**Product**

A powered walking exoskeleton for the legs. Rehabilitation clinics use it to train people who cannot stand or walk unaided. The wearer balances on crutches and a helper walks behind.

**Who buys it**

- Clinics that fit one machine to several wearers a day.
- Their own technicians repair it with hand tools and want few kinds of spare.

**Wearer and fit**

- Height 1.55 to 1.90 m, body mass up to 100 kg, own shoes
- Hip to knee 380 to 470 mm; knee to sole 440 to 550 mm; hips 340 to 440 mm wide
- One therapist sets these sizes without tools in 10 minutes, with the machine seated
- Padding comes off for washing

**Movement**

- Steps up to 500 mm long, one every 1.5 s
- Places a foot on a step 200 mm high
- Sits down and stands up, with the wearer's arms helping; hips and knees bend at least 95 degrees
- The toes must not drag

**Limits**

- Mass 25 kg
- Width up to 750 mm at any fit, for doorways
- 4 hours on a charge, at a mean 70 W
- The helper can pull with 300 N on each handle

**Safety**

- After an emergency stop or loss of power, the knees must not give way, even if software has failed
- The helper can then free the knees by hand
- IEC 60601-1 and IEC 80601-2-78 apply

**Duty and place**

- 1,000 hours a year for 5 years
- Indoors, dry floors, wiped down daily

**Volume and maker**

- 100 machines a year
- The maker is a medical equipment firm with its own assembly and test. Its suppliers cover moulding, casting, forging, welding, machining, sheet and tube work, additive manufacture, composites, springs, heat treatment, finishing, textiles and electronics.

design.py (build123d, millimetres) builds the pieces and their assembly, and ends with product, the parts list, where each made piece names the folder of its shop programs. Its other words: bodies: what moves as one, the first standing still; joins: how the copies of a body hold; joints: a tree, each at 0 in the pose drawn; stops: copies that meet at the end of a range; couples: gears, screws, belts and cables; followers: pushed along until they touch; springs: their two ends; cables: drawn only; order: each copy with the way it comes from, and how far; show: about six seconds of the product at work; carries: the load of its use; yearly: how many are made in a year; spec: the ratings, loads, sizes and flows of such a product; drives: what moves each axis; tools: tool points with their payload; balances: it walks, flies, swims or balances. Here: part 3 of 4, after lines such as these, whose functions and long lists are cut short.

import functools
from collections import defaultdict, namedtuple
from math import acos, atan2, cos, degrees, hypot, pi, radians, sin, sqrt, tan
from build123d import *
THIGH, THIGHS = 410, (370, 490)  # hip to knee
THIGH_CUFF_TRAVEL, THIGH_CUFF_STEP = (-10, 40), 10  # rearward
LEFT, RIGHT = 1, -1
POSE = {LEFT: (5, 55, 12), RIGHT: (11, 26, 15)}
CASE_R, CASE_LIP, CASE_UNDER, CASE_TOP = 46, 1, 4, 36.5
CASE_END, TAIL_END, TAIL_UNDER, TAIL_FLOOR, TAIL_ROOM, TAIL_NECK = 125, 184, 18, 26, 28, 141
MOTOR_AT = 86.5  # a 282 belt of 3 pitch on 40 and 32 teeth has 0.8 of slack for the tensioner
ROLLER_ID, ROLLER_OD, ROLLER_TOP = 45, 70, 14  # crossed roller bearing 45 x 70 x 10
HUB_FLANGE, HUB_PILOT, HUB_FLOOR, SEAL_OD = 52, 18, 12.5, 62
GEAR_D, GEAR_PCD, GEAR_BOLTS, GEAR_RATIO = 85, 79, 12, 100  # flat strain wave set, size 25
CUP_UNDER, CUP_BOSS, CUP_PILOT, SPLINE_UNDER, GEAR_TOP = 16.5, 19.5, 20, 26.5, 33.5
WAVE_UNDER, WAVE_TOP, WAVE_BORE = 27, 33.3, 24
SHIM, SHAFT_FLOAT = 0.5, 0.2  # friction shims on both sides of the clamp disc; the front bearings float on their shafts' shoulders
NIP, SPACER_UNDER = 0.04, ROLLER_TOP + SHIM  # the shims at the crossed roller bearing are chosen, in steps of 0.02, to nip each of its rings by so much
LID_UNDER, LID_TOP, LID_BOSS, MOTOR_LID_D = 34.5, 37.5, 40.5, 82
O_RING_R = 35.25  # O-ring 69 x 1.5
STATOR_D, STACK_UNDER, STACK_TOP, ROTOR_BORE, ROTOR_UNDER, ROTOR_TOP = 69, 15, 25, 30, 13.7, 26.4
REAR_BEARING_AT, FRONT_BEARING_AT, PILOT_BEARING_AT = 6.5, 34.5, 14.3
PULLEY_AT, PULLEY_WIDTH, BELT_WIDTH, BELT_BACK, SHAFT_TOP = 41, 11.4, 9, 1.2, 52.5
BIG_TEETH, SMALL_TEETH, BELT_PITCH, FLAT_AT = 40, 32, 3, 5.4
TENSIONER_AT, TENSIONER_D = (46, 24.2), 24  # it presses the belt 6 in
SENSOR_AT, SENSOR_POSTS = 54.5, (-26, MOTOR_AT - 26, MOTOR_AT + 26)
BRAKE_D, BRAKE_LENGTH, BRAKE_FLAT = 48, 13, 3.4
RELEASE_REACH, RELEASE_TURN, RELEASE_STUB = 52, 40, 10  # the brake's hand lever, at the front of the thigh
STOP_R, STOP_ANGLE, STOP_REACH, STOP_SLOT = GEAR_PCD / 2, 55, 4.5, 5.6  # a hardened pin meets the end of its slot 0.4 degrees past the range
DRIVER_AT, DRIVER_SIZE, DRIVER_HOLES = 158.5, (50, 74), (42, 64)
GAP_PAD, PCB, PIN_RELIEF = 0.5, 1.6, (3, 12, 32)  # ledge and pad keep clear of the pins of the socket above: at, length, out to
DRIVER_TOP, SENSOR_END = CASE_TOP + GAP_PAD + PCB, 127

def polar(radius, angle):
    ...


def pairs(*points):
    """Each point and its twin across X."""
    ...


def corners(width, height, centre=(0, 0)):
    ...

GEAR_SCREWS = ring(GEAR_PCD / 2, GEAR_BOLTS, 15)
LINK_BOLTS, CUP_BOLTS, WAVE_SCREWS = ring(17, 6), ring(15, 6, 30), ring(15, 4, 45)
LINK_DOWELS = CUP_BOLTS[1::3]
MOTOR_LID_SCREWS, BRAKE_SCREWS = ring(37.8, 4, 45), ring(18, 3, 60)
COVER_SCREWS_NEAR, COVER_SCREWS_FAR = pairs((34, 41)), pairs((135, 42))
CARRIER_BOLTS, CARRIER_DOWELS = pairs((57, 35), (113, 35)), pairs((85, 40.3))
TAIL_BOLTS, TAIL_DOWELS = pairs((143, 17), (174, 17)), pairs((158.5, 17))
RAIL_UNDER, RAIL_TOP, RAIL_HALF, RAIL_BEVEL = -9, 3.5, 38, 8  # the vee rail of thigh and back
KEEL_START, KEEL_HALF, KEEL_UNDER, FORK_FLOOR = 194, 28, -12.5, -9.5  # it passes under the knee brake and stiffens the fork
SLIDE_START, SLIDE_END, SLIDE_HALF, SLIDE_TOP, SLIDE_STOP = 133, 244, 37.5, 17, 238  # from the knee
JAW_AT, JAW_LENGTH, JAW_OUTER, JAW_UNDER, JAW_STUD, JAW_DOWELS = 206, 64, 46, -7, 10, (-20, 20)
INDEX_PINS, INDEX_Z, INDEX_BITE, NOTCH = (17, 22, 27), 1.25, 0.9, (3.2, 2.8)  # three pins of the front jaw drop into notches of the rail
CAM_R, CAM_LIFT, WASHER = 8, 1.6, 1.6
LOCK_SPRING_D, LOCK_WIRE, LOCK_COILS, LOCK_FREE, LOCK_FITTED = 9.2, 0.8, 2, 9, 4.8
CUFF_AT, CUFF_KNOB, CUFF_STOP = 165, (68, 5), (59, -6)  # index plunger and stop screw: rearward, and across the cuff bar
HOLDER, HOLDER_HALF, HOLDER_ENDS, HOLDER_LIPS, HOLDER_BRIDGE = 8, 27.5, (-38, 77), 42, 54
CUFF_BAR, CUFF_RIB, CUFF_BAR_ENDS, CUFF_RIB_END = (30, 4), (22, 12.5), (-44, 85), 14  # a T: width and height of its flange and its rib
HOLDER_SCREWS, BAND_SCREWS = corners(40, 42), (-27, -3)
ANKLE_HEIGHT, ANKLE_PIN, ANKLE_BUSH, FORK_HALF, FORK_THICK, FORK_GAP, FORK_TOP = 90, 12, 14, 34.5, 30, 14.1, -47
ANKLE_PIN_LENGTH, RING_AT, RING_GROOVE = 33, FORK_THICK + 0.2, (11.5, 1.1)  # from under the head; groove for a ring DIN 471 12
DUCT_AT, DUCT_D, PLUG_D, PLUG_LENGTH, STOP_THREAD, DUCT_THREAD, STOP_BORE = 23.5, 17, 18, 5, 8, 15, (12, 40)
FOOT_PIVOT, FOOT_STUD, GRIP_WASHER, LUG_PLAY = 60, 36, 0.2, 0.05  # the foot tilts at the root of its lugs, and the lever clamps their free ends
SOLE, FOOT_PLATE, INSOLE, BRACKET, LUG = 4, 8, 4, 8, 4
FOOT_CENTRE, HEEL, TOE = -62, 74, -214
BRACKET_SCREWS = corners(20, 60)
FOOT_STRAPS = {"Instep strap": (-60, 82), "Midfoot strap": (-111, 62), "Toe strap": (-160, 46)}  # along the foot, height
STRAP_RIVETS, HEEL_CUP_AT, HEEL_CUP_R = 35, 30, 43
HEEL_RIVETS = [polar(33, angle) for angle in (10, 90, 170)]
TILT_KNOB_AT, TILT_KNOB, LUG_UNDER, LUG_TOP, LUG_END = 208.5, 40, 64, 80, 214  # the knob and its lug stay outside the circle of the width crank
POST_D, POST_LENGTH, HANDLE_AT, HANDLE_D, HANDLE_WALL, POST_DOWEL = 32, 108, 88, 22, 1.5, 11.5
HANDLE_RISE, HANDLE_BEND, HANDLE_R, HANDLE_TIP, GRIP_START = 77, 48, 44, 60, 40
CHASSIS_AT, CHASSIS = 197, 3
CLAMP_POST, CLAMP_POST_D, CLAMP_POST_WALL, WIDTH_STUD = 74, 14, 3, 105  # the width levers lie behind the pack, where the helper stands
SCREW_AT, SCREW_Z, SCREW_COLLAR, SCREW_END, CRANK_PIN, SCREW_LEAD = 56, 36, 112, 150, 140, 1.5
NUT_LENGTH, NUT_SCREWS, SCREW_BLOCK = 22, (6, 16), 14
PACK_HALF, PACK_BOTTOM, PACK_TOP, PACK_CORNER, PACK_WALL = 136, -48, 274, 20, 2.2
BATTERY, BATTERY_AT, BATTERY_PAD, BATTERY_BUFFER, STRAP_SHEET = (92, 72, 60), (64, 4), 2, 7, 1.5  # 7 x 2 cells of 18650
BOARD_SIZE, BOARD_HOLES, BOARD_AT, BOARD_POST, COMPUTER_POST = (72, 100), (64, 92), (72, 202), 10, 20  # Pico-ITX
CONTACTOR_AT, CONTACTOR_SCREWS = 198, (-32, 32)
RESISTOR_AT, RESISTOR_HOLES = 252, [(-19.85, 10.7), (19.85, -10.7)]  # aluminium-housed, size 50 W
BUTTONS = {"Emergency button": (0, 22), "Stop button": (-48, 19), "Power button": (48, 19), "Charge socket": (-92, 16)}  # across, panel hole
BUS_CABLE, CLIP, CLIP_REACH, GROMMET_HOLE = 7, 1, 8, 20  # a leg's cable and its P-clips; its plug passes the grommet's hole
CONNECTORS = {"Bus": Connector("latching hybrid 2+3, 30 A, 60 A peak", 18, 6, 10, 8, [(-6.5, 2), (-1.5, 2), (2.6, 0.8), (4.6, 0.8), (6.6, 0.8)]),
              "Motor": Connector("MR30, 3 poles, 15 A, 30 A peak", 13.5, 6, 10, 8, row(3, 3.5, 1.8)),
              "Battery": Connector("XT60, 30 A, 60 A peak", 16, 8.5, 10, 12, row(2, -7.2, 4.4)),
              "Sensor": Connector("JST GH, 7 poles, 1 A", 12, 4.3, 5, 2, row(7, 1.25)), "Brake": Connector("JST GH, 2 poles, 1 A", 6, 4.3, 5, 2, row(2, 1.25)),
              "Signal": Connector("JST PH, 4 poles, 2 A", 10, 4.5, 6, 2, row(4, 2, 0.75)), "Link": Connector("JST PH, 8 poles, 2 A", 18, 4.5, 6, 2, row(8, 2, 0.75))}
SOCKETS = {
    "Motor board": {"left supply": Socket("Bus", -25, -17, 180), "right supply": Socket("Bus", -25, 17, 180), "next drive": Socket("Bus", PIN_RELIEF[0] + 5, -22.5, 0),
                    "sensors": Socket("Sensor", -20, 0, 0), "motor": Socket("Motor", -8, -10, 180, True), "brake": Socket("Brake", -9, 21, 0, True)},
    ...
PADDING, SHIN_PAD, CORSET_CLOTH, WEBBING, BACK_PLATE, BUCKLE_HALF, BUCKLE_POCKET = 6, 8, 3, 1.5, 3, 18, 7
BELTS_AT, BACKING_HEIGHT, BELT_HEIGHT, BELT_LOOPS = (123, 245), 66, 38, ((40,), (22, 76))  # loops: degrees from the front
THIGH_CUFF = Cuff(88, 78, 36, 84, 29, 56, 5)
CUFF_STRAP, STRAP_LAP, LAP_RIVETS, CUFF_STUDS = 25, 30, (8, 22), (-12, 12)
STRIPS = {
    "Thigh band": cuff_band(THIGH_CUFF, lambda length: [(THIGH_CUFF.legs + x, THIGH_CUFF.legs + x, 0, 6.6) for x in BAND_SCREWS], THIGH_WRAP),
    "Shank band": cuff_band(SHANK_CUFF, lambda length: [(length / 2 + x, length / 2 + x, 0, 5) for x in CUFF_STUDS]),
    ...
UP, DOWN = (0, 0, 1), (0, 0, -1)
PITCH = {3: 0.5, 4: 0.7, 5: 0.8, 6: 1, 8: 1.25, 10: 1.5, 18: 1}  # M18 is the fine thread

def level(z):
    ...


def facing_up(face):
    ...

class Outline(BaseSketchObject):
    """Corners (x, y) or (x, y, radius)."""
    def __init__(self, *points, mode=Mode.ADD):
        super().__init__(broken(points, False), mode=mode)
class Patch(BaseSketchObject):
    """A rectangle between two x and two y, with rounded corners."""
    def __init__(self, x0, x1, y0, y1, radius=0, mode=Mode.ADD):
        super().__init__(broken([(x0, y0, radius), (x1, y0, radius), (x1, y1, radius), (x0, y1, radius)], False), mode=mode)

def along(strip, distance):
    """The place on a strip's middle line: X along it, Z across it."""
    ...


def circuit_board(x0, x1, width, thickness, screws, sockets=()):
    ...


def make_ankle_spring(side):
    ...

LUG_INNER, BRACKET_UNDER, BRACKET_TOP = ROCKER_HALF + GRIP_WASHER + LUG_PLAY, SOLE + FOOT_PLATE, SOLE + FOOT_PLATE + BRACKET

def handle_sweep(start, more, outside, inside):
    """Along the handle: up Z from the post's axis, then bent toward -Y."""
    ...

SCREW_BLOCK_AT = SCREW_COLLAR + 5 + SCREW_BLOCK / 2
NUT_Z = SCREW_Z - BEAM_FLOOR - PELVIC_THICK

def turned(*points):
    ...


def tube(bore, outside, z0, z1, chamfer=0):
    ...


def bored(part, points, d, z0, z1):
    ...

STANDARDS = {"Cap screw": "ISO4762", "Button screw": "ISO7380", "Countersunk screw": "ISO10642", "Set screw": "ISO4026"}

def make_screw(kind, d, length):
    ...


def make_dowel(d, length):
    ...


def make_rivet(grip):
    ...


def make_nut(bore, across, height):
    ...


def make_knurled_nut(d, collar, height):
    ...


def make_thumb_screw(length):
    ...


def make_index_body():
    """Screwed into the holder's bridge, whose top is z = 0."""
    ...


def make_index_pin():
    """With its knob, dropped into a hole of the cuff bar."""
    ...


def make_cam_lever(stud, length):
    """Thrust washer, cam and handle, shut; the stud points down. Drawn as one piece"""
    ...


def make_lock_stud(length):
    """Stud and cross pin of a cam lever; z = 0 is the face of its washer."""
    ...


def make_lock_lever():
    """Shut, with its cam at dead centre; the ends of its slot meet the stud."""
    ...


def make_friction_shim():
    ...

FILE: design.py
def make_cable_clip():
    """The screw's hole is at the origin; the cable runs along Y."""
    r = BUS_CABLE / 2
    with BuildPart() as clip:
        with BuildSketch(Plane.XZ):
            Patch(-4, CLIP_REACH, 0, CLIP)
            with Locations((CLIP_REACH, r + CLIP)):
                Circle(r + CLIP)
                Circle(r, mode=Mode.SUBTRACT)
        extrude(amount=4, both=True)
        Cylinder(1.6, 3 * CLIP, mode=Mode.SUBTRACT)
    return clip.part


def make_grommet():
    r, bore = GROMMET_HOLE / 2, BUS_CABLE / 2 + 0.25
    return turned((bore, 1.5, 0.6), (r + 2, 1.5, 0.8), (r + 2, 0), (r, 0), (r, -PACK_WALL), (r + 1, -PACK_WALL), (r - 0.5, -PACK_WALL - 2), (bore, -PACK_WALL - 2, 0.6))


def make_flanged_bush():
    return turned((5, -5), (6.02, -5, 0.3), (6.02, 0), (9, 0), (9, 1), (5, 1))


def make_ankle_pin():
    r, groove, end = ANKLE_PIN / 2 - 0.01, RING_GROOVE[0] / 2, RING_AT + RING_GROOVE[1]
    return turned((0, -2), (8, -2, 0.8), (8, 0), (r, 0), (r, RING_AT), (groove, RING_AT), (groove, end), (r, end), (r, ANKLE_PIN_LENGTH, 0.5), (0, ANKLE_PIN_LENGTH))


def make_retaining_ring():
    with BuildPart() as clip:
        with BuildSketch():
            Circle(7.5)
            Patch(5, 9, -3.5, 3.5, 1.5)
            Circle(RING_GROOVE[0] / 2, mode=Mode.SUBTRACT)
            Patch(0, 10, -0.5, 0.5, mode=Mode.SUBTRACT)
            with Locations(*pairs((7.3, 2))):
                Circle(0.85, mode=Mode.SUBTRACT)
        extrude(amount=1)
    return clip.part


def make_ankle_bush():
    bore, outside = ANKLE_PIN / 2 + 0.03, ANKLE_BUSH / 2 + 0.02
    return turned((bore, -8), (outside, -8, 0.3), (outside, 0), (10, 0), (10, 1), (bore, 1))


def make_o_ring():
    return Torus(O_RING_R, 0.75)


def make_flexspline():
    cup = turned((CUP_PILOT / 2, CUP_UNDER), (20, CUP_UNDER), (20, CUP_UNDER + 0.6), (31.2, CUP_UNDER + 0.6), (31.2, SPLINE_UNDER), (31.7, SPLINE_UNDER), (31.7, GEAR_TOP),
                 (30.7, GEAR_TOP), (30.7, CUP_UNDER + 1.1), (20, CUP_UNDER + 1.1), (20, CUP_BOSS), (CUP_PILOT / 2, CUP_BOSS))
    return bored(cup, CUP_BOLTS, 5.5, CUP_UNDER, CUP_BOSS)


def make_circular_spline():
    return bored(tube(63.5, GEAR_D - 0.02, SPLINE_UNDER, GEAR_TOP, 0.3), GEAR_SCREWS, 3.4, SPLINE_UNDER, GEAR_TOP)


def make_wave_generator():
    return bored(tube(WAVE_BORE, 61.3, WAVE_UNDER, WAVE_TOP, 0.3), WAVE_SCREWS, 3, WAVE_UNDER, WAVE_TOP)


def make_stator():
    """The lamination stack, with end windings on both sides."""
    r = STATOR_D / 2 - 0.02
    return turned((23, 9, 1), (33, 9, 1.5), (33, STACK_UNDER), (r, STACK_UNDER), (r, STACK_TOP), (33, STACK_TOP), (33, 31.5, 1.5), (23, 31.5, 1), (23, STACK_TOP), (22, STACK_TOP),
                  (22, STACK_UNDER), (23, STACK_UNDER))


def make_brake():
    under = CASE_UNDER - BRAKE_LENGTH
    body = turned((5, under), (BRAKE_D / 2, under, 0.5), (BRAKE_D / 2, CASE_UNDER, 0.5), (5, CASE_UNDER), (5, 2.05), (14.1, 2.05), (14.1, -2.05), (5, -2.05))
    return bored(bored(body, BRAKE_SCREWS, 3.4, under, CASE_UNDER), BRAKE_SCREWS, 6, under, under + 3)


def make_brake_lever():
    """Along X. Its stub turns a ball ramp in the brake, which lifts the armature; a detent holds it at each end."""
    under = KEEL_UNDER - 3
    with BuildPart() as lever:
        with BuildSketch(level(under)):
            Circle(8)
            Patch(0, RELEASE_REACH, -5, 5, 4)
        extrude(amount=2.5)
        add(tube(0, RELEASE_STUB - 0.04, under, CASE_UNDER - BRAKE_LENGTH + 1.5))
    return lever.part


def make_brake_disc():
    with BuildPart() as disc:
        with BuildSketch() as bore:
            Circle(14)
            Circle(4.01, mode=Mode.SUBTRACT)
            Patch(-4, 4, BRAKE_FLAT + 0.01, 5)
        extrude(amount=2, both=True)
    return disc.part


def pulley_radius(teeth):
    return teeth * BELT_PITCH / (2 * pi) - 0.38


def make_pulley(teeth, flanged):
    """Its bore has a flat, as the shaft has."""
    r = pulley_radius(teeth)
    with BuildPart() as pulley:
        with BuildSketch(level(flanged)):
            Circle(r)
            with PolarLocations(r - 0.3, teeth):
                Circle(0.9, mode=Mode.SUBTRACT)
        extrude(amount=PULLEY_WIDTH - 2 * flanged)
        if flanged:
            add([tube(0, 2 * r + 4, z, z + 1) for z in (0, PULLEY_WIDTH - 1)])
        with BuildSketch():
            Circle(6.005)
            Patch(-6, 6, FLAT_AT + 0.01, 7, mode=Mode.SUBTRACT)
        extrude(amount=PULLEY_WIDTH, mode=Mode.SUBTRACT)
        with BuildSketch(Plane.XZ):
            with Locations((0, PULLEY_WIDTH / 2)):
                Circle(2)
        extrude(amount=-r - 1, mode=Mode.SUBTRACT)
    return pulley.part


def make_belt():
    """Its back; the teeth lie in the pulleys' grooves."""
    def loop(more):
        wheels = [(Vector(0, 0), pulley_radius(BIG_TEETH) + more), (Vector(MOTOR_AT, 0), pulley_radius(SMALL_TEETH) + more),
                  (Vector(*TENSIONER_AT), more - BELT_BACK - TENSIONER_D / 2)]  # anticlockwise; the roller lies outside
        spans = []
        for (a, ra), (b, rb) in zip(wheels, wheels[1:] + wheels[:1]):
            out = Vector(*polar(1, degrees(atan2((b - a).Y, (b - a).X) - acos((ra - rb) / (b - a).length))))
            spans.append((a + out * ra, b + out * rb, (b + out * rb - a - out * ra).normalized()))
        return facing_up(Face(Wire([edge for (start, end, way), (following, *_) in zip(spans, spans[1:] + spans[:1])
                                    for edge in (Edge.make_line(start, end), Edge.make_tangent_arc(end, way, following))])))
    with BuildPart() as belt:
        with BuildSketch():
            add(loop(BELT_BACK))
            add(loop(0), mode=Mode.SUBTRACT)
        extrude(amount=BELT_WIDTH)
    return belt.part


ROLLER_AT = PULLEY_AT + 1.2 - CASE_TOP


def make_tensioner_stud():
    with BuildPart() as stud:
        add(turned((0, -8), (2.5, -8, 0.5), (2.5, 0), (5, 0), (5, ROLLER_AT - 0.05), (3, ROLLER_AT - 0.05), (3, ROLLER_AT + 8.05), (4.5, ROLLER_AT + 8.05), (4.5, ROLLER_AT + 9),
                   (0, ROLLER_AT + 9)))
        with BuildSketch(level(ROLLER_AT + 9)):
            RegularPolygon(1.5, 6, major_radius=False)
        extrude(amount=-3, mode=Mode.SUBTRACT)
    return stud.part


def make_tensioner_roller():
    return turned((3.02, ROLLER_AT), (TENSIONER_D / 2, ROLLER_AT, 0.3), (TENSIONER_D / 2, ROLLER_AT + 9, 0.3), (4.6, ROLLER_AT + 9), (4.6, ROLLER_AT + 8), (3.02, ROLLER_AT + 8))


def make_buckle(width):
    """Side-release buckle with a strap in each end: X along the strap, Z across it."""
    with BuildPart() as buckle:
        with BuildSketch(Plane.XZ):
            RectangleRounded(2 * BUCKLE_HALF, width + 8, 4)
            with Locations((0, width / 2 + 10), (0, -width / 2 - 10)):
                Circle(9, mode=Mode.SUBTRACT)
        extrude(amount=3, both=True)
        with Locations((BUCKLE_HALF, 0), (-BUCKLE_HALF, 0)):
            Box(2 * BUCKLE_POCKET, WEBBING, width, mode=Mode.SUBTRACT)
    return buckle.part


def make_belt_loop():
    with BuildPart() as loop:
        with BuildSketch(Plane.XZ):
            RectangleRounded(13, BELT_HEIGHT + 16, 3)
        extrude(amount=-2 * WEBBING - 0.5)
        Box(20, 2 * WEBBING, BELT_HEIGHT + 1, mode=Mode.SUBTRACT)
    return loop.part


def make_grip():
    with BuildPart() as grip:
        add(handle_sweep(GRIP_START, 3, HANDLE_D + 3, 0))
        add(handle_sweep(0, 0, HANDLE_D, 0), mode=Mode.SUBTRACT)
    return grip.part


def make_crank():
    """Hub, wheel, and the grip that pulls out of it."""
    start = SCREW_BLOCK_AT + SCREW_BLOCK / 2 + 1.05
    with BuildPart() as crank:
        add(turned((5, start), (9, start), (9, CRANK_PIN + 3), (20, CRANK_PIN + 3, 1), (20, SCREW_END, 1.5), (5, SCREW_END)))
        with Locations((13, 0, SCREW_END)):
            Cylinder(4, 3)
        with Locations(Pos(0, 0, CRANK_PIN) * Rot(90, 0, 0)):
            Cylinder(1.5, 20, mode=Mode.SUBTRACT)
    return crank.part


def make_battery():
    with BuildPart() as battery:
        Box(*BATTERY, align=(Align.CENTER, Align.CENTER, Align.MIN))
        fillet(battery.edges().filter_by(Axis.Y), 3)
    return battery.part


def make_contactor():
    with BuildPart() as contactor:
        with BuildSketch():
            RectangleRounded(30, 2 * CONTACTOR_SCREWS[1] + 12, 5)
            with Locations(*[(0, y) for y in CONTACTOR_SCREWS]):
                Circle(2.25, mode=Mode.SUBTRACT)
        extrude(amount=3)
        with BuildSketch():
            RectangleRounded(38, 46, 5)
        extrude(amount=30)
        with Locations((-10, -12, 33), (10, -12, 33)):
            Cylinder(3, 6)
    return contactor.part


def make_resistor():
    with BuildPart() as resistor:
        with BuildSketch():
            RectangleRounded(50, 29, 3)
            with Locations(*RESISTOR_HOLES):
                Circle(1.65, mode=Mode.SUBTRACT)
        extrude(amount=2)
        Box(50, 14.5, 15, align=(Align.CENTER, Align.CENTER, Align.MIN))
        with Locations(Pos(0, 0, 8) * Rot(0, 90, 0)):
            Cylinder(1.2, 68)
    return resistor.part


def make_computer():
    with BuildPart() as computer:
        add(circuit_board(-BOARD_SIZE[0] / 2, BOARD_SIZE[0] / 2, BOARD_SIZE[1], PCB, corners(*BOARD_HOLES)))
        with BuildSketch(level(PCB)):  # heat sink and sockets
            with GridLocations(6, 1, 7, 1):
                Rectangle(2, 40)
            Patch(-24, 24, 34, 49)
        extrude(amount=11)
    return computer.part


def make_spacer():
    with BuildPart() as spacer:
        add(make_nut(3, 5.5, COMPUTER_POST))
        Cylinder(1.5, 6, align=(Align.CENTER, Align.CENTER, Align.MAX))
        Cylinder(2, COMPUTER_POST - 8, align=(Align.CENTER, Align.CENTER, Align.MIN))
    return spacer.part


def plug_nose(kind):
    """The part of a plug that enters its socket; the cut corner keys it."""
    x, y = CONNECTORS[kind].width / 2 - 0.7, CONNECTORS[kind].height / 2 - 0.7
    with BuildPart() as nose:
        with BuildSketch():
            Outline((-x, -y), (x, -y), (x, y - 1.2), (x - 1.2, y), (-x, y))
        extrude(amount=-0.7 * CONNECTORS[kind].socket)
    return nose.part


def make_socket(kind):
    """Its mouth is at z = 0."""
    size = CONNECTORS[kind]
    with BuildPart() as socket:
        Box(size.width, size.height, size.socket, align=(Align.CENTER, Align.CENTER, Align.MAX))
        add(plug_nose(kind), mode=Mode.SUBTRACT)
    return socket.part


def make_plug(kind):
    size = CONNECTORS[kind]
    with BuildPart() as plug:
        with BuildSketch():
            RectangleRounded(size.width - 0.4, size.height - 0.6, 1)
        extrude(amount=size.plug)
        add(plug_nose(kind))
    return plug.part


def make_spring_plug():
    with BuildPart() as plug:
        add(tube(0, PLUG_D, -PLUG_LENGTH, 0, 0.7))
        with BuildSketch():
            RegularPolygon(3, 6, major_radius=False)
        extrude(amount=-3, mode=Mode.SUBTRACT)
    return plug.part


def make_panel_part(name):
    """Panel face at z = 0, thread and contacts below."""
    r = BUTTONS[name][1] / 2
    head = {"Emergency button": [(15, 0), (15, 8, 1), (9, 8), (9, 14), (20, 16), (20, 22), (14, 26), (0, 27)], "Charge socket": [(r + 2, 0), (r + 2, 2), (r - 1, 2), (r - 1, 8), (r - 2, 8),
            (r - 2, 1), (0, 1)]}.get(name, [(r + 1.5, 0), (r + 1.5, 2, 1), (r - 2, 2), (r - 2, 3.5, 0.4), (0, 3.5)])
    return turned((0, -2.5 * r), (r - 1, -2.5 * r), (r - 1, -12), (r, -12), (r, 0), *head)


# ================================================================ what each piece is
BLACK, WHITE, GREY, CLOTH = "black anodised", "white paint", "#b9bcc0 fabric", "black fabric"
PIECES, SHAPES = {}, {}


def thread(male, d, start, end, pitch=None):
    return {"male": male, "d": d, "pitch": pitch or PITCH[d], "from": list(start), "to": list(end)}


def made(material, finish, *names, **more):
    for name in names:
        folder = name.lower().replace(" ", "_")
        PIECES[name], SHAPES[name] = {"folder": folder, "material": material, "finish": finish, **more}, globals().get("make_" + folder)


def bought(name, what, make, *sizes, **more):
    PIECES[name], SHAPES[name] = {"bought": what, **more}, functools.partial(make, *sizes)
    return name


made("aluminium 6061-T6", BLACK, "Drive housing", "Reducer lid", "Motor lid", "Cuff holder", "Shank sleeve", "Tilt block", "Handle post", "Back frame", "Screw block", "Back guide",
     "Thigh band", "Clamp post")
made("aluminium 7075-T6", BLACK, "Thigh carrier", "Thigh slide", "Clamp jaw", "Index jaw", "Cuff bar", "Shank head", "Shank bar", "Cuff bracket", "Cuff nut plate", "Foot bracket",
     "Foot plate", "Left hip arm", "Right hip arm", "Pelvic slide", "Back slide", "Back plate")
made("aluminium 7075-T6", BLACK, "Ankle fork", threads=[thread(False, PLUG_D, (FORK_TOP, y, 0), (FORK_TOP + DUCT_THREAD, y, 0)) for y in (DUCT_AT, -DUCT_AT)])
made("aluminium 6061-T6", "aluminium", "Spline spacer")
made("aluminium 5052-H32", BLACK, "Chassis", "Shank band")
made("aluminium 5052-H32", "aluminium", "Battery clamp")
made("alloy steel 42CrMo4", "blackened steel", "Output hub", "Tilt pin", "Ankle rocker")
made("stainless steel 303", "stainless steel", "Input shaft", "Motor shaft", "Encoder rod")  # they lie round the encoders' magnets, and must not be magnetic
made("alloy steel 42CrMo4", "blackened steel", "Stop screw", threads=[thread(True, PLUG_D, (0, 0, 0), (0, 0, -STOP_THREAD))])
made("stainless steel 303", "stainless steel", "Width screw", threads=[thread(True, 10, (0, 0, 1), (0, 0, SCREW_COLLAR - 12))])
made("phosphor bronze", "bronze", "Width nut", threads=[thread(False, 10, (NUT_LENGTH / 2, 0, NUT_Z), (-NUT_LENGTH / 2, 0, NUT_Z))])
made("phosphor bronze", "bronze", "Plunger")
made("stainless steel 304", "stainless steel", "Clamp disc", "Clamp plate")
made("spring steel", "steel", "Lock spring")
made("mild steel S235", "black paint", "Handle")
made("PA12", WHITE, "Upper thigh cover", "Knee cover", "Left arm cover", "Right arm cover")
made("PA12", "#d4d6d8 paint", "Shank cover")
made("PA12", "#26262b paint", "Pack front", "Pack rear", "Heel cup")
made("FR4", "green plastic", "Motor board", "Sensor board", "Power board", "Controller board")
made("silicone", "grey rubber", "Gap pad")
made("rubber", "black rubber", "Sole", "Insole")
made("foam", "black foam", "Battery pad")
made("fabric", CLOTH, "Thigh liner", "Shank liner", "Shin pad", "Thigh strap", "Inner thigh strap", "Shank strap", *FOOT_STRAPS, "Corset half", "Body pad", "Waist belt")
made("fabric", GREY, "Upper belt backing", "Lower belt backing")
SPRINGS = {LEFT: "Left ankle spring", RIGHT: "Right ankle spring"}  # one spring, at two fitted lengths
for side, name in SPRINGS.items():
    made("spring steel", "steel", name)
    SHAPES[name] = functools.partial(make_ankle_spring, side)

REDUCER, MOTOR = "strain wave reducer set, flat, size 25, 100:1, 47 Nm rated, 110 Nm peak", "frameless brushless motor 69 x 10, 24 V 250 W, 0.66 Nm rated, 2.1 Nm peak"
ROLLER, BRAKE = "crossed roller bearing RB4510 UU, 45 x 70 x 10", "spring-applied brake 48 x 13, 24 V 7 W, 0.8 Nm, with detented hand release"
TENSIONER, INDEXER = "belt tension roller 24 x 9 on eccentric stud M5", "spring-loaded index plunger M10, pin 5, with knob"
STEEL, DARK = {"material": "steel", "finish": "steel"}, {"material": "plastic", "finish": "black plastic"}
bought("Flexspline", REDUCER, make_flexspline, grams=50, **STEEL)
bought("Circular spline", REDUCER, make_circular_spline, grams=115, **STEEL)
bought("Wave generator", REDUCER, make_wave_generator, grams=75, threads=[thread(False, 3, (x, y, WAVE_UNDER), (x, y, WAVE_TOP)) for x, y in WAVE_SCREWS], **STEEL)
bought("Stator", MOTOR, make_stator, grams=180, material="steel", finish="copper")
bought("Rotor", MOTOR, tube, ROTOR_BORE, 43, ROTOR_UNDER, ROTOR_TOP, 0.3, grams=50, material="steel", finish="nickel")
bought("Roller bearing inner ring", ROLLER, tube, ROLLER_ID, 56.5, CASE_UNDER, ROLLER_TOP, 0.4, grams=70, **STEEL)
bought("Roller bearing outer ring", ROLLER, tube, 56.6, ROLLER_OD, CASE_UNDER, ROLLER_TOP, 0.4, grams=100, **STEEL)
bought("Knee brake", BRAKE, make_brake, grams=140, material="steel", finish="zinc steel")
bought("Brake disc", BRAKE, make_brake_disc, grams=15, **STEEL)
bought("Brake lever", BRAKE, make_brake_lever, grams=15, material="steel", finish="blackened steel")
bought("Index plunger", INDEXER, make_index_body, grams=15, material="steel", finish="blackened steel", threads=[thread(True, 10, (0, 0, 0), (0, 0, -HOLDER))])
bought("Index knob", INDEXER, make_index_pin, grams=10, material="steel", finish="black plastic")
bought("Tensioner stud", TENSIONER, make_tensioner_stud, grams=6, threads=[thread(True, 5, (0, 0, 0), (0, 0, -8))], **STEEL)
bought("Tensioner roller", TENSIONER, make_tensioner_roller, grams=14, **STEEL)
bought("Lip seal", "rotary lip seal 52 x 62 x 2.8 NBR, machined to size", turned, (HUB_FLANGE / 2 - 0.3, 1.6), (28, CASE_LIP), (SEAL_OD / 2, CASE_LIP), (SEAL_OD / 2, 3.8), (28.5, 3.8),
       (HUB_FLANGE / 2 - 0.3, 2.6), grams=3, material="rubber NBR", finish="black rubber")
bought("O-ring", "ORING 69x1.5", make_o_ring)
bought("Friction shim", "diamond-coated friction shim 20 x 40 x 0.5 with six holes, friction 0.6", make_friction_shim, material="steel", finish="nickel")
bought("Friction washer", "diamond-coated friction washer 6.2 x 12 x 0.2, friction 0.6", tube, 6.2, 12, 0, GRIP_WASHER, material="steel", finish="nickel")
bought("Bearing shim", "precision shim ring 65 x 70, 0.4 to 0.7", tube, 65, ROLLER_OD - 0.1, ROLLER_TOP - NIP, SPACER_UNDER, **STEEL)
bought("Stop pin", "hardened dowel pin ISO 8734 5 x 18", make_dowel, 5.02, 18, **STEEL)
bought("Ankle pin", "hardened hinge pin 12 f7 x 33, with head and ring groove", make_ankle_pin, **STEEL)

bought("Retaining ring", "retaining ring DIN 471 12 x 1", make_retaining_ring, material="spring steel", finish="blackened steel", flexible=True)
bought("Dowel 6x40", "hardened dowel pin ISO 8734 6 x 40", make_dowel, 6, 40, **STEEL)
bought("Ankle bush", "flanged steel-backed PTFE bush 12 x 14 x 9, 140 MPa", make_ankle_bush, material="steel", finish="bronze")
for name, length in (("Lock", 20), ("Width", WIDTH_STUD)):
    what = f"cam lever 63 long with stud M6 x {length}, lift {CAM_LIFT}, 4 kN"
    bought(f"{name} stud", what, make_lock_stud, length, grams=round(8 + length / 5), threads=[thread(True, 6, (0, 0, 20 - length), (0, 0, -length))], **STEEL)
    bought(f"{name} lever", what, make_lock_lever, grams=20, material="aluminium", finish="black paint")
bought("Cable clip", "nylon P-clip for 7 cable and an M3 screw", make_cable_clip, **DARK)
bought("Grommet", "split rubber grommet for a 20 hole, bore 7.5", make_grommet, material="rubber", finish="black rubber")
bought("Clinch nut M4", "CLINCH M4", turned, (2, -0.9), (2.7, -0.9), (2.7, 0), (3.95, 0), (3.95, 2), (2, 2))
for name, teeth, flanged in (("Reducer pulley", BIG_TEETH, 0), ("Motor pulley", SMALL_TEETH, 1)):
    bought(name, f"timing pulley HTD 3M, {teeth} teeth, 9 wide, D-bore 12" + ", flanged" * flanged, make_pulley, teeth, flanged, material="aluminium", finish="aluminium",
           threads=[thread(False, 4, (0, 6, PULLEY_WIDTH / 2), (0, pulley_radius(teeth) - 1.2, PULLEY_WIDTH / 2))])
bought("Timing belt", "timing belt 282-3M-9", make_belt, grams=6, material="rubber", finish="black rubber")
for name, d, grams in (("Rotor magnet", 6, 0.5), ("Output magnet", 4, 0.25)):
    bought(name, f"disc magnet {d} x 2.5, N35H, diametrically magnetised", tube, 0, d, 0, 2.5, 0.15, grams=grams, material="neodymium", finish="nickel")
bought("Battery buffer", "push-in rubber buffer 7 x 10 for a 4.2 hole", turned, (0, -CHASSIS), (2.2, -CHASSIS, 0.4), (2.2, 0), (BATTERY_BUFFER / 2, 0), (BATTERY_BUFFER / 2, 10, 1), (0, 10),
       material="rubber", finish="black rubber")
bought("Tube plug", "ribbed plug for 22 x 1.5 tube", turned, (0, -8), (HANDLE_D / 2 - HANDLE_WALL + 0.02, -8, 0.5), (HANDLE_D / 2 - HANDLE_WALL + 0.02, 0), (HANDLE_D / 2, 0),
       (HANDLE_D / 2, 2, 1), (0, 2), **DARK)
bought("Insert M3", "INSERT M3x5", tube, 3, 4, -5, 0)
bought("Insert M4", "INSERT M4x8", tube, 4, 5, -8, 0)
bought("Sensor post", "hexagon spacer M3 x 17, tapped through", make_nut, 3, 5.5, SENSOR_AT - LID_TOP, material="brass", finish="brass",
       threads=[thread(False, 3, (0, 0, 0), (0, 0, SENSOR_AT - LID_TOP))])
bought("Board post", "STANDOFF M3x10", tube, 3, 4.2, 0, BOARD_POST)
bought("Computer post", "hexagon spacer M3 x 20, male and female", make_spacer, material="brass", finish="brass",
       threads=[thread(True, 3, (0, 0, 0), (0, 0, -6)), thread(False, 3, (0, 0, COMPUTER_POST), (0, 0, COMPUTER_POST - 8))])
bought("Cuff stud", "STUD M5x16", turned, (0, 0), (2.5, 0), (2.5, 16, 0.6), (0, 16))
bought("Knurled nut M5", "DIN466 M5", make_knurled_nut, 5, 6.5, 11.5, finish="blackened steel")
bought("Lock nut M6", "ISO7040 M6", make_nut, 6, 10, 7)
bought("Washer M6", "ISO7089 M6", tube, 6.4, 12, 0, WASHER)
bought("Rivet washer", "large washer ISO 7093 4.3 x 12 x 1", tube, 4.3, 12, 0, 1, material="steel", finish="zinc steel")
bought("Tilt knob", f"knurled thumb screw DIN 464 M5 x {TILT_KNOB}, with locking patch", make_thumb_screw, TILT_KNOB, material="steel", finish="blackened steel",
       threads=[thread(True, 5, (0, 0, 0), (0, 0, -TILT_KNOB))])
bought("Flanged bush", "flanged plain bush 10 x 12 x 6, polymer", make_flanged_bush, material="acetal (POM)", finish="grey plastic")
bought("Spring plug", "screw plug M18 x 1 x 5, hexagon socket, with locking patch", make_spring_plug, threads=[thread(True, PLUG_D, (0, 0, 0), (0, 0, -PLUG_LENGTH))], **STEEL)
bought("Cuff buckle", "side-release buckle for 25 webbing", make_buckle, CUFF_STRAP, **DARK)
bought("Belt buckle", "side-release buckle for 38 webbing", make_buckle, BELT_HEIGHT, **DARK)
bought("Belt loop", "sew-on belt loop for 38 webbing", make_belt_loop, material="plastic", finish="#d8dadc plastic")
bought("Handle grip", "handle grip for 22 tube, closed end", make_grip, material="rubber", finish="black rubber")
bought("Width crank", "handwheel 40 with pull-out crank, bore 10", make_crank, **DARK)
bought("Battery", "lithium-ion battery 7S2P 25.55 V 5.7 Ah 30 A, with protection board and thermistor", make_battery, grams=740, material="plastic", finish="blue plastic")
bought("Contactor", "DC contactor 60 A, coil 24 V 2 W", make_contactor, grams=100, **DARK)
bought("Brake resistor", "aluminium-housed resistor 3.3 ohm 50 W, 1200 J in 5 s, with thermal fuse", make_resistor, grams=35, material="aluminium", finish="brass")
bought("Computer", "Pico-ITX computer 5 V 8 W with WLAN and Bluetooth", make_computer, grams=110, material="FR4", finish="green plastic")
for name, what, finish in (("Emergency button", "emergency stop button 22 mm, latching, two NC contacts 24 V 3 A", "red plastic"), ("Stop button", "push button 19 mm with lamp, 24 V 2 A", "yellow plastic"),
                           ("Power button", "latching push button 19 mm with lamp, 24 V 3 A", "stainless steel"), ("Charge socket", "panel socket GX16, 29.4 V 7 A", "nickel")):
    d = BUTTONS[name][1]
    bought(name, what, make_panel_part, name, grams=d * 1.5, material="plastic", finish=finish, threads=[thread(True, d, (0, 0, 0), (0, 0, -12), 1)])
    bought(f"Panel nut M{d}", f"panel nut M{d} x 1", make_nut, d, d + 4, 3, material="brass", finish="nickel", threads=[thread(False, d, (0, 0, 0), (0, 0, 3), 1)])
for number, (bore, outside) in {688: (8, 16), 6800: (10, 19), 6801: (12, 21)}.items():
    race = bore + 0.32 * (outside - bore)
    bought(f"Bearing {number} inner ring", f"BEARING {number}", tube, bore, race, 0, 5, 0.25)
    bought(f"Bearing {number} outer ring", f"BEARING {number}", tube, race + 0.04, outside, 0, 5, 0.25)


def screw(kind, d, length):
    return bought(f"{kind} M{d}x{length}", f"{STANDARDS[kind]} M{d}x{length}", make_screw, kind, d, length, finish="blackened steel")


def dowel(d, length):
    return bought(f"Dowel {d}x{length}", f"ISO2338 {d}x{length}", make_dowel, d, length)


def rivet(grip):
    return bought(f"Rivet 4x{grip:g}", f"RIVET 4x{grip:g}", make_rivet, grip)


def socket(kind, upright):
    return bought(f"{kind} socket" + ", upright" * upright, f"board socket {CONNECTORS[kind].series}, {'upright' if upright else 'side entry'}", make_socket, kind,
                  material="plastic", finish="yellow plastic" if CONNECTORS[kind].plug > 2 else "white plastic")


def plug(kind):
    return bought(f"{kind} plug", f"cable plug {CONNECTORS[kind].series}", make_plug, kind, material="plastic", finish="yellow plastic" if CONNECTORS[kind].plug > 2 else "white plastic")


def cam_lever(stud, length=63):
    return bought(f"Cam lever M6x{stud}" + " short" * (length < 63), f"cam lever {length} long with stud M6 x {stud}, {2.5 if length < 63 else 4} kN", make_cam_lever, stud, length,
                  grams=length / 2, material="aluminium", finish="black paint", threads=[thread(True, 6, (0, 0, 0), (0, 0, -stud))])


# ================================================================ where each copy lies, on which body, and when it goes in
# Every screw that is not set by hand goes in with medium threadlocker.
PLACES, BODIES = defaultdict(list), defaultdict(list, back=[])
JOINS, JOINTS, STOPS, COUPLES, DRIVES, FOLLOWERS, COILS = [], [], [], [], [], [], []
REAR, FRONT, OUTWARD, INWARD = (0, 1, 0), (0, -1, 0), (1, 0, 0), (-1, 0, 0)
LID_SCREWS = [(MOTOR_AT + x, y) for x, y in MOTOR_LID_SCREWS]
MOTOR_BOARD, SENSOR_BOARD = Pos(DRIVER_AT, 0, DRIVER_TOP - PCB), Pos(0, 0, SENSOR_AT + 1) * Rot(180, 0, 0)


def point(frame, *at):
    return [round(v, 3) for v in (frame * Pos(*at)).position]


def direction(frame, way):
    return [round(v, 6) for v in ((frame * Pos(*way)).position - frame.position).normalized()]


def aimed(at, way, handle=None):
    """A place whose Z points along way."""
    return Plane(tuple(at), x_dir=handle, z_dir=way).location


class Bench:
    """A sub-assembly: its copies in the order in which they go in. Places and directions are in its frame."""

    def __init__(self, name, frame, body):
        self.name, self.frame, self.body, self.steps = name, frame, body, []

    def lay(self, name, at=Location(), body=None):
        PLACES[name].append(self.frame * at)
        copy = f"{name}-{len(PLACES[name])}"
        BODIES[body or self.body].append(copy)
        return copy

    def step(self, copies, way=UP, travel=40, **more):
        self.steps.append({"put": list(copies), **({"from": direction(self.frame, way), "travel": travel, **more} if self.steps else {})})

    def put(self, name, at=Location(), way=UP, travel=40, body=None, join=None, **more):
        """One copy, or one at each place of a list; join: (copy, how)."""
        copies = [self.lay(name, place, body) for place in (at if isinstance(at, list) else [at])]
        self.step(copies, way, travel, **more)
        JOINS.extend([copy, *join] for copy in copies if join)
        return copies if isinstance(at, list) else copies[0]

    def fix(self, name, points, z, way=UP, travel=40, **more):
        """Fasteners at points of a face; they come from the side of their heads."""
        return self.put(name, [aimed(p if len(p) == 3 else (*p, z), way) for p in points], way, travel, **more)

    def bearing(self, number, at, way, shaft_body, seat, seat_body=None):
        rings = [self.lay(f"Bearing {number} inner ring", at, shaft_body), self.lay(f"Bearing {number} outer ring", at, seat_body)]
        self.step(rings, way, 45)
        JOINS.append([rings[1], seat, "press"])
        return rings[0]

    def aside(self, name, at=Location(), body=None):
        return Bench(f"{self.name}, {name}", self.frame * at, body or self.body)

    def take(self, other, way=UP, travel=60, **more):
        self.steps.append({"group": other.name, "steps": other.steps})
        first = not any("put" in step for step in self.steps)
        self.steps.append({"put": ["@" + other.name], **({} if first else more or {"from": direction(self.frame, way), "travel": travel})})

    def joint(self, name, kind, on, moves, at, axis, span=None, stops=(), **more):
        JOINTS.append({"name": name, "type": kind, "on": on, "moves": moves, "at": point(self.frame, *at), "axis": direction(self.frame, axis),
                       **({"range": [round(end, 2) for end in span]} if span else {}), **more})
        STOPS.extend({"joint": name, "at": round(end, 2), "between": list(pair)} for end, pair in zip(span or (), stops))


def mouth(spot, thickness=PCB):
    """A socket's place on its board; Z points out of its mouth."""
    size = CONNECTORS[spot.kind]
    if spot.facing is None:
        return Pos(spot.x, spot.y, thickness + size.socket)
    z = -size.height / 2 if spot.under else thickness + size.height / 2
    return aimed((spot.x, spot.y, z), (*polar(1, spot.facing), 0), (*polar(1, spot.facing + 90), 0))


def board_with_sockets(bench, name, at, plugged, thickness=PCB):
    """The plugs under a board go in before it is laid in its place, on the slack of their leads; the others after."""
    fitted = bench.aside(name.lower(), at)
    board = fitted.put(name)
    sockets = {use: fitted.put(socket(spot.kind, spot.facing is None), mouth(spot, thickness), DOWN if spot.under else UP, 12, join=(board, "solder"))
               for use, spot in SOCKETS[name].items()}
    bench.take(fitted, UP, 20)
    for use in plugged:
        spot = SOCKETS[name][use]
        who, place = (fitted, mouth(spot, thickness)) if spot.under else (bench, at * mouth(spot, thickness))
        out = 0.7 * CONNECTORS[spot.kind].socket + 1
        who.put(plug(spot.kind), place, direction(place, UP), out, join=(sockets[use], "press"))
        if "supply" in use:  # it comes in sideways, under the sensor board's edge
            who.steps[-1] = {"put": who.steps[-1]["put"], "path": [[round(length * v, 3) for v in direction(who.frame, way)] for length, way in ((out, (-1, 0, 0)), (50, (0, spot.y, 0)))]}
    return sockets


def seated(side):
    """The machine is fitted while it sits on a stool."""
    return {f"{SIDES[side]} hip": 85 - POSE[side][0], f"{SIDES[side]} knee": 85 - POSE[side][1]}


def offset_by(span, now):
    return [end - now for end in span]


def sensor_posts(lid, xs):
    lid.put("Sensor post", [Pos(x, 0, LID_TOP) for x in xs], travel=10)
    lid.fix(screw("Countersunk screw", 3, 8), [(x, 0) for x in xs], LID_UNDER, DOWN, 12)


def drive_unit(name, frame, case, link, link_frame, stop_angle, sense, speed, lid_screws=LID_SCREWS):
    """One hip or knee drive up to its sensor board. sense: 1 if flexion turns the link about +Z of the unit.

    Flange sealant lies under the spline spacer and the clamp disc, and threadlocker seals the screws that pass into the grease.
    """
    unit, motor, turning, spinning = Bench(f"{name} drive", frame, case), Pos(MOTOR_AT, 0), f"{name} input shaft", f"{name} rotor"
    linked = frame.inverse() * link_frame
    housing = unit.put("Drive housing")
    unit.put("Stop pin", Pos(*polar(STOP_R, stop_angle), -STOP_REACH), DOWN, 16, join=(housing, "press"))
    rear = unit.bearing(6800, motor * Pos(0, 0, REAR_BEARING_AT), UP, spinning, housing)
    stator = unit.put("Stator", motor, join=(housing, "glue"))
    unit.put("Lip seal", way=DOWN, travel=10, join=(housing, "press"))
    rings = [unit.lay("Roller bearing inner ring", body=link), unit.lay("Roller bearing outer ring")]
    unit.step(rings)

    output = unit.aside("output", linked, link)
    hub = output.put("Output hub")
    pilot = output.bearing(688, Pos(0, 0, PILOT_BEARING_AT), UP, turning, hub)
    rod = output.put("Encoder rod", travel=30, join=(hub, "glue"))
    output.put("Output magnet", Pos(0, 0, SHAFT_TOP - 3), travel=5, join=(rod, "glue"))
    output.put(dowel(6, 8), [Pos(x, y, -4) for x, y in LINK_DOWELS], DOWN, 10, join=(hub, "press"))
    unit.take(output, DOWN)
    for layer, z in (("Friction shim", ROLLER_TOP - SHIM), ("Clamp disc", ROLLER_TOP), ("Friction shim", CUP_UNDER - SHIM)):
        unit.put(layer, linked * Pos(0, 0, z), body=link)
    unit.put("Bearing shim")
    unit.put("Spline spacer")
    unit.put("O-ring", Pos(0, 0, SPLINE_UNDER - 0.6), travel=20)
    flexspline = unit.put("Flexspline", linked, body=link)
    unit.put(screw("Button screw", 5, 12), [linked * Pos(x, y, CUP_BOSS) for x, y in CUP_BOLTS], body=link)
    unit.put("Circular spline", travel=30)

    wave = unit.aside("input", body=turning)
    input_shaft = wave.put("Input shaft")
    generator = wave.put("Wave generator", travel=30)
    wave.fix(screw("Countersunk screw", 3, 8), WAVE_SCREWS, WAVE_UNDER - 3, DOWN, 20)
    unit.take(wave, travel=45)
    lid = unit.aside("reducer lid")
    cap = lid.put("Reducer lid")
    sensor_posts(lid, SENSOR_POSTS[:1])
    upper = lid.bearing(6801, Pos(0, 0, FRONT_BEARING_AT), DOWN, turning, cap)
    lid.put("O-ring", Pos(0, 0, GEAR_TOP + 0.6), DOWN, 5)
    unit.take(lid, travel=25)
    unit.fix(screw("Cap screw", 3, 30), GEAR_SCREWS, LID_TOP)

    rotor = unit.aside("rotor", motor, spinning)
    motor_shaft = rotor.put("Motor shaft")
    magnets = rotor.put("Rotor", way=DOWN, join=(motor_shaft, "glue"))
    rotor.put("Rotor magnet", Pos(0, 0, SHAFT_TOP - 2.5), travel=5, join=(motor_shaft, "glue"))
    unit.take(rotor, travel=50)
    lid = unit.aside("motor lid")
    cap = lid.put("Motor lid", motor)
    sensor_posts(lid, SENSOR_POSTS[1:])
    front = lid.bearing(6801, motor * Pos(0, 0, FRONT_BEARING_AT), DOWN, spinning, cap)
    unit.take(lid, travel=25)
    unit.fix(screw("Cap screw", 3, 10), lid_screws, LID_TOP, travel=15)
    JOINS.extend([race, input_shaft, "glue"] for race in (pilot, upper))
    JOINS.extend([race, motor_shaft, "press"] for race in (rear, front))

    pulleys = []
    for kind, x, body in (("Reducer pulley", 0, turning), ("Motor pulley", MOTOR_AT, spinning)):
        pulleys.append(unit.put(kind, Pos(x, 0, PULLEY_AT), travel=15, body=body))
        unit.fix(screw("Set screw", 4, 8), [(x, FLAT_AT + 8, PULLEY_AT + PULLEY_WIDTH / 2)], 0, REAR, 15, body=body)
    belt = unit.put("Timing belt", Pos(0, 0, PULLEY_AT + 1.2), in_place="wound")  # hooked round the flanged pulley, then slid down the plain one while it is slack
    roller = [unit.lay("Tensioner stud", Pos(*TENSIONER_AT, CASE_TOP)), unit.lay("Tensioner roller", Pos(*TENSIONER_AT, CASE_TOP), f"{name} tensioner")]
    unit.step(roller, travel=20)
    board_with_sockets(unit, "Sensor board", SENSOR_BOARD, ["sensors"], thickness=1)
    unit.fix(screw("Button screw", 3, 6), [(x, 0) for x in SENSOR_POSTS], SENSOR_AT + 1, travel=10)

    axis = (0, 0, sense)
    unit.joint(f"{name} input", "hinge", case, turning, (0, 0, FRONT_BEARING_AT), axis)
    unit.joint(f"{name} motor", "hinge", case, spinning, (MOTOR_AT, 0, FRONT_BEARING_AT), axis)
    unit.joint(f"{name} tensioner", "hinge", case, f"{name} tensioner", (*TENSIONER_AT, PULLEY_AT + 5), axis)
    COUPLES.extend([{"follows": f"{name} input", "drive": name, "ratio": -GEAR_RATIO, "between": [generator, flexspline], "unit": True},
                    {"follows": f"{name} motor", "drive": f"{name} input", "between": pulleys[::-1], "belt": belt},
                    {"follows": f"{name} tensioner", "drive": f"{name} input", "between": [roller[1], pulleys[0]], "belt": belt, "crossed": True}])  # it runs on the belt's back
    # 0.66 Nm x 1.25 x 100 x 0.7 = 58 Nm
    DRIVES.append({"joint": name, "by": [stator, magnets], "rated": 47, "peak": 110, "speed": speed, "brake": "knee" in name})
    return unit, housing


def motor_board(unit, *plugged):
    unit.put("Gap pad", [Pos(DRIVER_AT, side * DRIVER_HOLES[1] / 2, CASE_TOP) * Rot(0, 0, 90 + 90 * side) for side in (1, -1)], travel=12)
    board_with_sockets(unit, "Motor board", MOTOR_BOARD, ["motor", "sensors", "next drive", *plugged])
    unit.fix(screw("Button screw", 3, 8), corners(*DRIVER_HOLES, (DRIVER_AT, 0)), DRIVER_TOP, travel=15)


def jaw_pins(bench, x, slide):
    for side in (1, -1):
        bench.fix(dowel(6, 16), [(x + along_x, side * (SLIDE_HALF - 8), JAW_STUD) for along_x in JAW_DOWELS], 0, (0, side, 0), 12, join=(slide, "press"))


def swing_lever(bench, name, joint, seat, kind="Lock", lifting=None):
    """Washer, stud and cam lever on a seat; the handle lies along X and opens by a quarter turn."""
    way, top = direction(seat, UP), seat * Pos(0, 0, WASHER)
    washer = bench.put("Washer M6", seat, way, 12, lifting)
    stud, lever = bench.lay(f"{kind} stud", top), bench.lay(f"{kind} lever", top, name)
    bench.step([stud, lever], way, 24 if kind == "Lock" else WIDTH_STUD + 4)
    bench.joint(joint, "hinge", bench.body, name, point(top, 0, 0, CAM_R + CAM_LIFT), direction(top, (0, -1, 0)), (0, 90), [(lever, stud)] * 2, holds_by=[lever, washer])
    return washer, stud, lever


def thigh_lock(leg, word, side, at):
    """Three pins and the vee hold the length. The lever shuts only if the pins meet their notches; open, it lets the spring lift them 0.7 clear."""
    lifting, way = f"{word} index jaw", direction(at, (0, side, 0))
    outward = lambda y, x=0, z=JAW_STUD: at * aimed((x, side * y, z), (0, side, 0), (-1, 0, 0))
    spring = leg.put("Lock spring", outward(SLIDE_HALF), way, 12)
    pinned = leg.aside("index jaw", body=lifting)
    block = pinned.put("Index jaw", at * Rot(0, 0, 90 - 90 * side))
    pinned.put(dowel(3, 6), [outward(RAIL_HALF - INDEX_BITE, x, INDEX_Z) for x in INDEX_PINS], direction(at, (0, -side, 0)), 10, join=(block, "press"))
    leg.take(pinned, way, 12)
    washer, _, lever = swing_lever(leg, f"{word} lock lever", f"{word} thigh lock", outward(JAW_OUTER), lifting=lifting)
    leg.joint(f"{word} index jaw", "slide", leg.body, lifting, point(outward(JAW_OUTER + WASHER), 0, 0, 0), way, (0, CAM_LIFT))
    FOLLOWERS.append({"joint": f"{word} index jaw", "between": [washer, lever], "toward": 1})
    COILS.append({"copy": spring, "from": [leg.body, point(leg.frame * outward(SLIDE_HALF), 0, 0, 0)], "to": [lifting, point(leg.frame * outward(SLIDE_HALF), 0, 0, LOCK_FITTED)]})
    return block


def jaw(bench, at, side):
    """A vee jaw on one side of a slide, and the seat of the screw or cam lever that draws it in."""
    return bench.put("Clamp jaw", at * Rot(0, 0, 90 - 90 * side), direction(at, (0, side, 0)), 12), at * aimed((0, side * JAW_OUTER, JAW_STUD), (0, side, 0), (-1, 0, 0))


def cover_with_inserts(bench, name, at, points, z):
    shell = bench.aside(name.lower(), at)
    cover = shell.put(name)
    shell.fix("Insert M3", points, z, DOWN, 10, join=(cover, "press"))
    bench.take(shell)


def cuff_straps(bench, limb, sizes):
    """Straps and buckles on a band; X outward, Y rearward."""
    straps = []
    for row in (sizes.straps, -sizes.straps):
        for side in (1, -1):
            name = "Inner thigh strap" if (limb, side) == ("Thigh", -1) else f"{limb} strap"
            at = Pos(0, 0, row) * Rot(0, 180 * ((limb, side) == ("Shank", -1)), 0)
            laps = [at * along(STRIPS[name], lap) for lap in LAP_RIVETS]
            out = -1 if name == "Inner thigh strap" else 1
            way = direction(laps[0], (0, out, 0))
            straps.append(bench.put(name, at, way, 10))
            bench.fix(rivet(sizes.sheet + WEBBING), [point(lap, 0, out * WEBBING / 2, 0) for lap in laps], 0, way, 12, join=(straps[-1], "stake"))
        buckle = bench.put("Cuff buckle", Pos(0, -sizes.half, row), FRONT, 10)
        JOINS.extend([half, buckle, "sew"] for half in straps[-2:])  # here and on feet and corset, one end is sewn and the other is drawn through a ladder lock
    return straps


def line_cuff(bench, limb, sizes, band):
    bench.put(f"{limb} liner", way=UP, travel=sizes.height + 12, join=(band, "glue"))  # covered foam on self-adhesive hook-and-loop tape


def thigh_cuff(leg, word, side):
    """The bar slides under the holder's lips, and a spring-loaded pin drops into one of its six holes."""
    holding = Pos(CUFF_AT, 0, RAIL_UNDER) * Rot(0, 0, 90 * side)
    moving, knob = f"{word} thigh cuff", f"{word} cuff knob"
    leg.put("Cuff holder", holding, DOWN, 15)
    leg.fix(screw("Countersunk screw", 5, 16), [point(holding, x, y, -HOLDER) for x, y in HOLDER_SCREWS], 0, DOWN, 20)
    sling = leg.aside("cuff", holding * aimed((0, 0, -CUFF_RIB[1] - THIGH_CUFF.half), REAR, UP), moving)
    band = sling.put("Thigh band")
    bar = sling.put("Cuff bar", aimed((THIGH_CUFF.half + CUFF_RIB[1], 0, 0), OUTWARD, REAR), OUTWARD, 10)
    sling.fix(screw("Button screw", 6, 16), [(THIGH_CUFF.half - THIGH_CUFF.sheet, y, 0) for y in BAND_SCREWS], 0, INWARD, 18)
    cuff_straps(sling, "Thigh", THIGH_CUFF)
    line_cuff(sling, "Thigh", THIGH_CUFF, band)
    leg.take(sling, (0, side, 0), 125)
    stop = leg.put(screw("Cap screw", 4, 12), holding * Pos(*CUFF_STOP, HOLDER), travel=15)
    seat = holding * Pos(*CUFF_KNOB, HOLDER)
    plunger, pin = leg.lay("Index plunger", seat), leg.lay("Index knob", seat, knob)
    leg.step([plunger, pin], travel=20)
    leg.joint(knob, "slide", leg.body, knob, point(seat, 0, 0, 0), UP, (0, 6), holds_by=[pin, plunger])
    leg.joint(moving, "slide", leg.body, moving, point(holding, 0, 0, -HOLDER), (0, side, 0), THIGH_CUFF_TRAVEL, [(stop, bar)] * 2, holds_by=[pin, bar], after={knob: 6})


def thigh(side, word, frame, arm_frame, shank_frame):
    upper, lower, knee_frame = f"{word} thigh", f"{word} knee unit", Pos(THIGH, 0) * Rot(0, 0, 180)
    clipped = LID_SCREWS[-1 if side == LEFT else 0]
    hip, _ = drive_unit(f"{word} hip", frame, upper, f"{word} hip arm", arm_frame, side * STOP_ANGLE, side, 100, [spot for spot in LID_SCREWS if spot != clipped])
    motor_board(hip, f"{word} supply")
    hip.put("Cable clip", Pos(*clipped, LID_TOP) * Rot(0, 0, side * 120), travel=6)
    hip.fix(screw("Cap screw", 3, 10), [clipped], LID_TOP + CLIP, travel=15)
    carrier_bench = hip.aside("carrier")
    carrier = carrier_bench.put("Thigh carrier")
    carrier_bench.put(dowel(6, 12), [Pos(x, y, CASE_UNDER - 6.5) for x, y in CARRIER_DOWELS], travel=10, join=(carrier, "press"))
    hip.take(carrier_bench, DOWN, 20)
    hip.fix(screw("Countersunk screw", 6, 25), CARRIER_BOLTS, RAIL_UNDER, DOWN)

    knee, _ = drive_unit(f"{word} knee", frame * knee_frame, lower, f"{word} shank", shank_frame, side * STOP_ANGLE, side, 160)
    brake, release = knee.lay("Knee brake", Pos(MOTOR_AT, 0)), knee.lay("Brake lever", Pos(MOTOR_AT, 0) * Rot(0, 0, 90 * side), f"{word} brake lever")
    knee.step([brake, release, knee.lay("Brake disc", Pos(MOTOR_AT, 0), f"{word} knee rotor")], DOWN, 20)
    knee.joint(f"{word} brake release", "hinge", lower, f"{word} brake lever", (MOTOR_AT, 0, RAIL_UNDER), (0, 0, -side), (0, RELEASE_TURN), holds_by=[release, brake])
    knee.fix(screw("Cap screw", 3, 16), [(MOTOR_AT + x, y) for x, y in BRAKE_SCREWS], CASE_UNDER - BRAKE_LENGTH + 3, DOWN, 20)
    slide_bench = knee.aside("slide")
    slide = slide_bench.put("Thigh slide")
    slide_bench.put(dowel(6, 12), [Pos(x, y, TAIL_UNDER - 6) for x, y in TAIL_DOWELS], travel=10, join=(slide, "press"))
    pin = slide_bench.put(dowel(6, 12), Pos(SLIDE_STOP, 0, RAIL_TOP - 4), DOWN, 12, join=(slide, "press"))
    jaw_pins(slide_bench, JAW_AT, slide)
    knee.take(slide_bench, DOWN, 30)
    knee.fix(screw("Countersunk screw", 6, 20), TAIL_BOLTS, TAIL_FLOOR, travel=25)
    motor_board(knee, "brake")

    leg = Bench(f"{word} leg", frame, lower)
    leg.take(hip)
    leg.take(knee, path=[[30 * v for v in direction(frame, (1, 0, 0))], [40 * v for v in direction(frame, UP)]])
    _, seat = jaw(leg, knee_frame * Pos(JAW_AT, 0), -side)
    leg.put(screw("Button screw", 6, 20), seat, direction(seat, UP), 22)
    clamp = thigh_lock(leg, word, side, knee_frame * Pos(JAW_AT, 0))  # at the front, so that it opens upward on the stool
    leg.joint(f"{word} thigh length", "slide", upper, lower, (THIGH - JAW_AT, 0, 0), (1, 0, 0), offset_by(THIGHS, THIGH), [(pin, carrier)] * 2, holds_by=[clamp, carrier],
              after={**seated(side), f"{word} thigh lock": 90})
    for name, at, leg.body in (("Knee cover", knee_frame, lower), ("Upper thigh cover", Location(), upper)):
        cover_with_inserts(leg, name, at, COVER_SCREWS_NEAR + COVER_SCREWS_FAR, CASE_TOP)
        for points, z, length in ((COVER_SCREWS_NEAR, CASE_UNDER + 3.5, 35), (COVER_SCREWS_FAR, TAIL_UNDER + 3.5, 20)):
            leg.fix(screw("Cap screw", 3, length), [point(at, x, y, z) for x, y in points], 0, DOWN)
    thigh_cuff(leg, word, side)
    return leg


def foot(side, word, frame):
    """X outward, Z up; on the right, Y points forward."""
    shoe, over = Bench(f"{word} foot", frame, f"{word} foot"), Rot(90 - 90 * side, 0, 0)
    plate = shoe.put("Foot plate", Pos(0, 0, SOLE + FOOT_PLATE / 2) * over)
    bracket = shoe.put("Foot bracket")
    shoe.fix(screw("Button screw", 6, 16), BRACKET_SCREWS, SOLE, DOWN, 18)
    heel = Pos(FOOT_CENTRE, side * HEEL_CUP_AT, BRACKET_UNDER) * Rot(0, 0, 90 - 90 * side)
    cup = shoe.put("Heel cup", heel, travel=10)
    shoe.fix(rivet(FOOT_PLATE + INSOLE), [point(heel, x, y, INSOLE) for x, y in HEEL_RIVETS], 0, travel=15, join=(cup, "stake"))
    shoe.put("Insole", Pos(0, 0, BRACKET_UNDER + INSOLE / 2) * over, travel=10, join=(plate, "glue"))
    for name, (y, height) in FOOT_STRAPS.items():
        halves = []
        for half in (1, -1):
            halves.append(shoe.put(name, aimed((FOOT_CENTRE, side * y, BRACKET_UNDER), (0, -half, 0), (half, 0, 0)), travel=10))
            shoe.fix(rivet(FOOT_PLATE + WEBBING), [(FOOT_CENTRE + half * STRAP_RIVETS, side * y)], BRACKET_UNDER + WEBBING, travel=15, join=(halves[-1], "stake"))
        buckle = shoe.put("Belt buckle", aimed((FOOT_CENTRE, side * y, BRACKET_UNDER + height), FRONT, OUTWARD), travel=10)
        JOINS.extend([half, buckle, "sew"] for half in halves)
    shoe.put("Sole", Pos(0, 0, SOLE / 2) * over, DOWN, 10, join=(plate, "glue"))
    return shoe, bracket
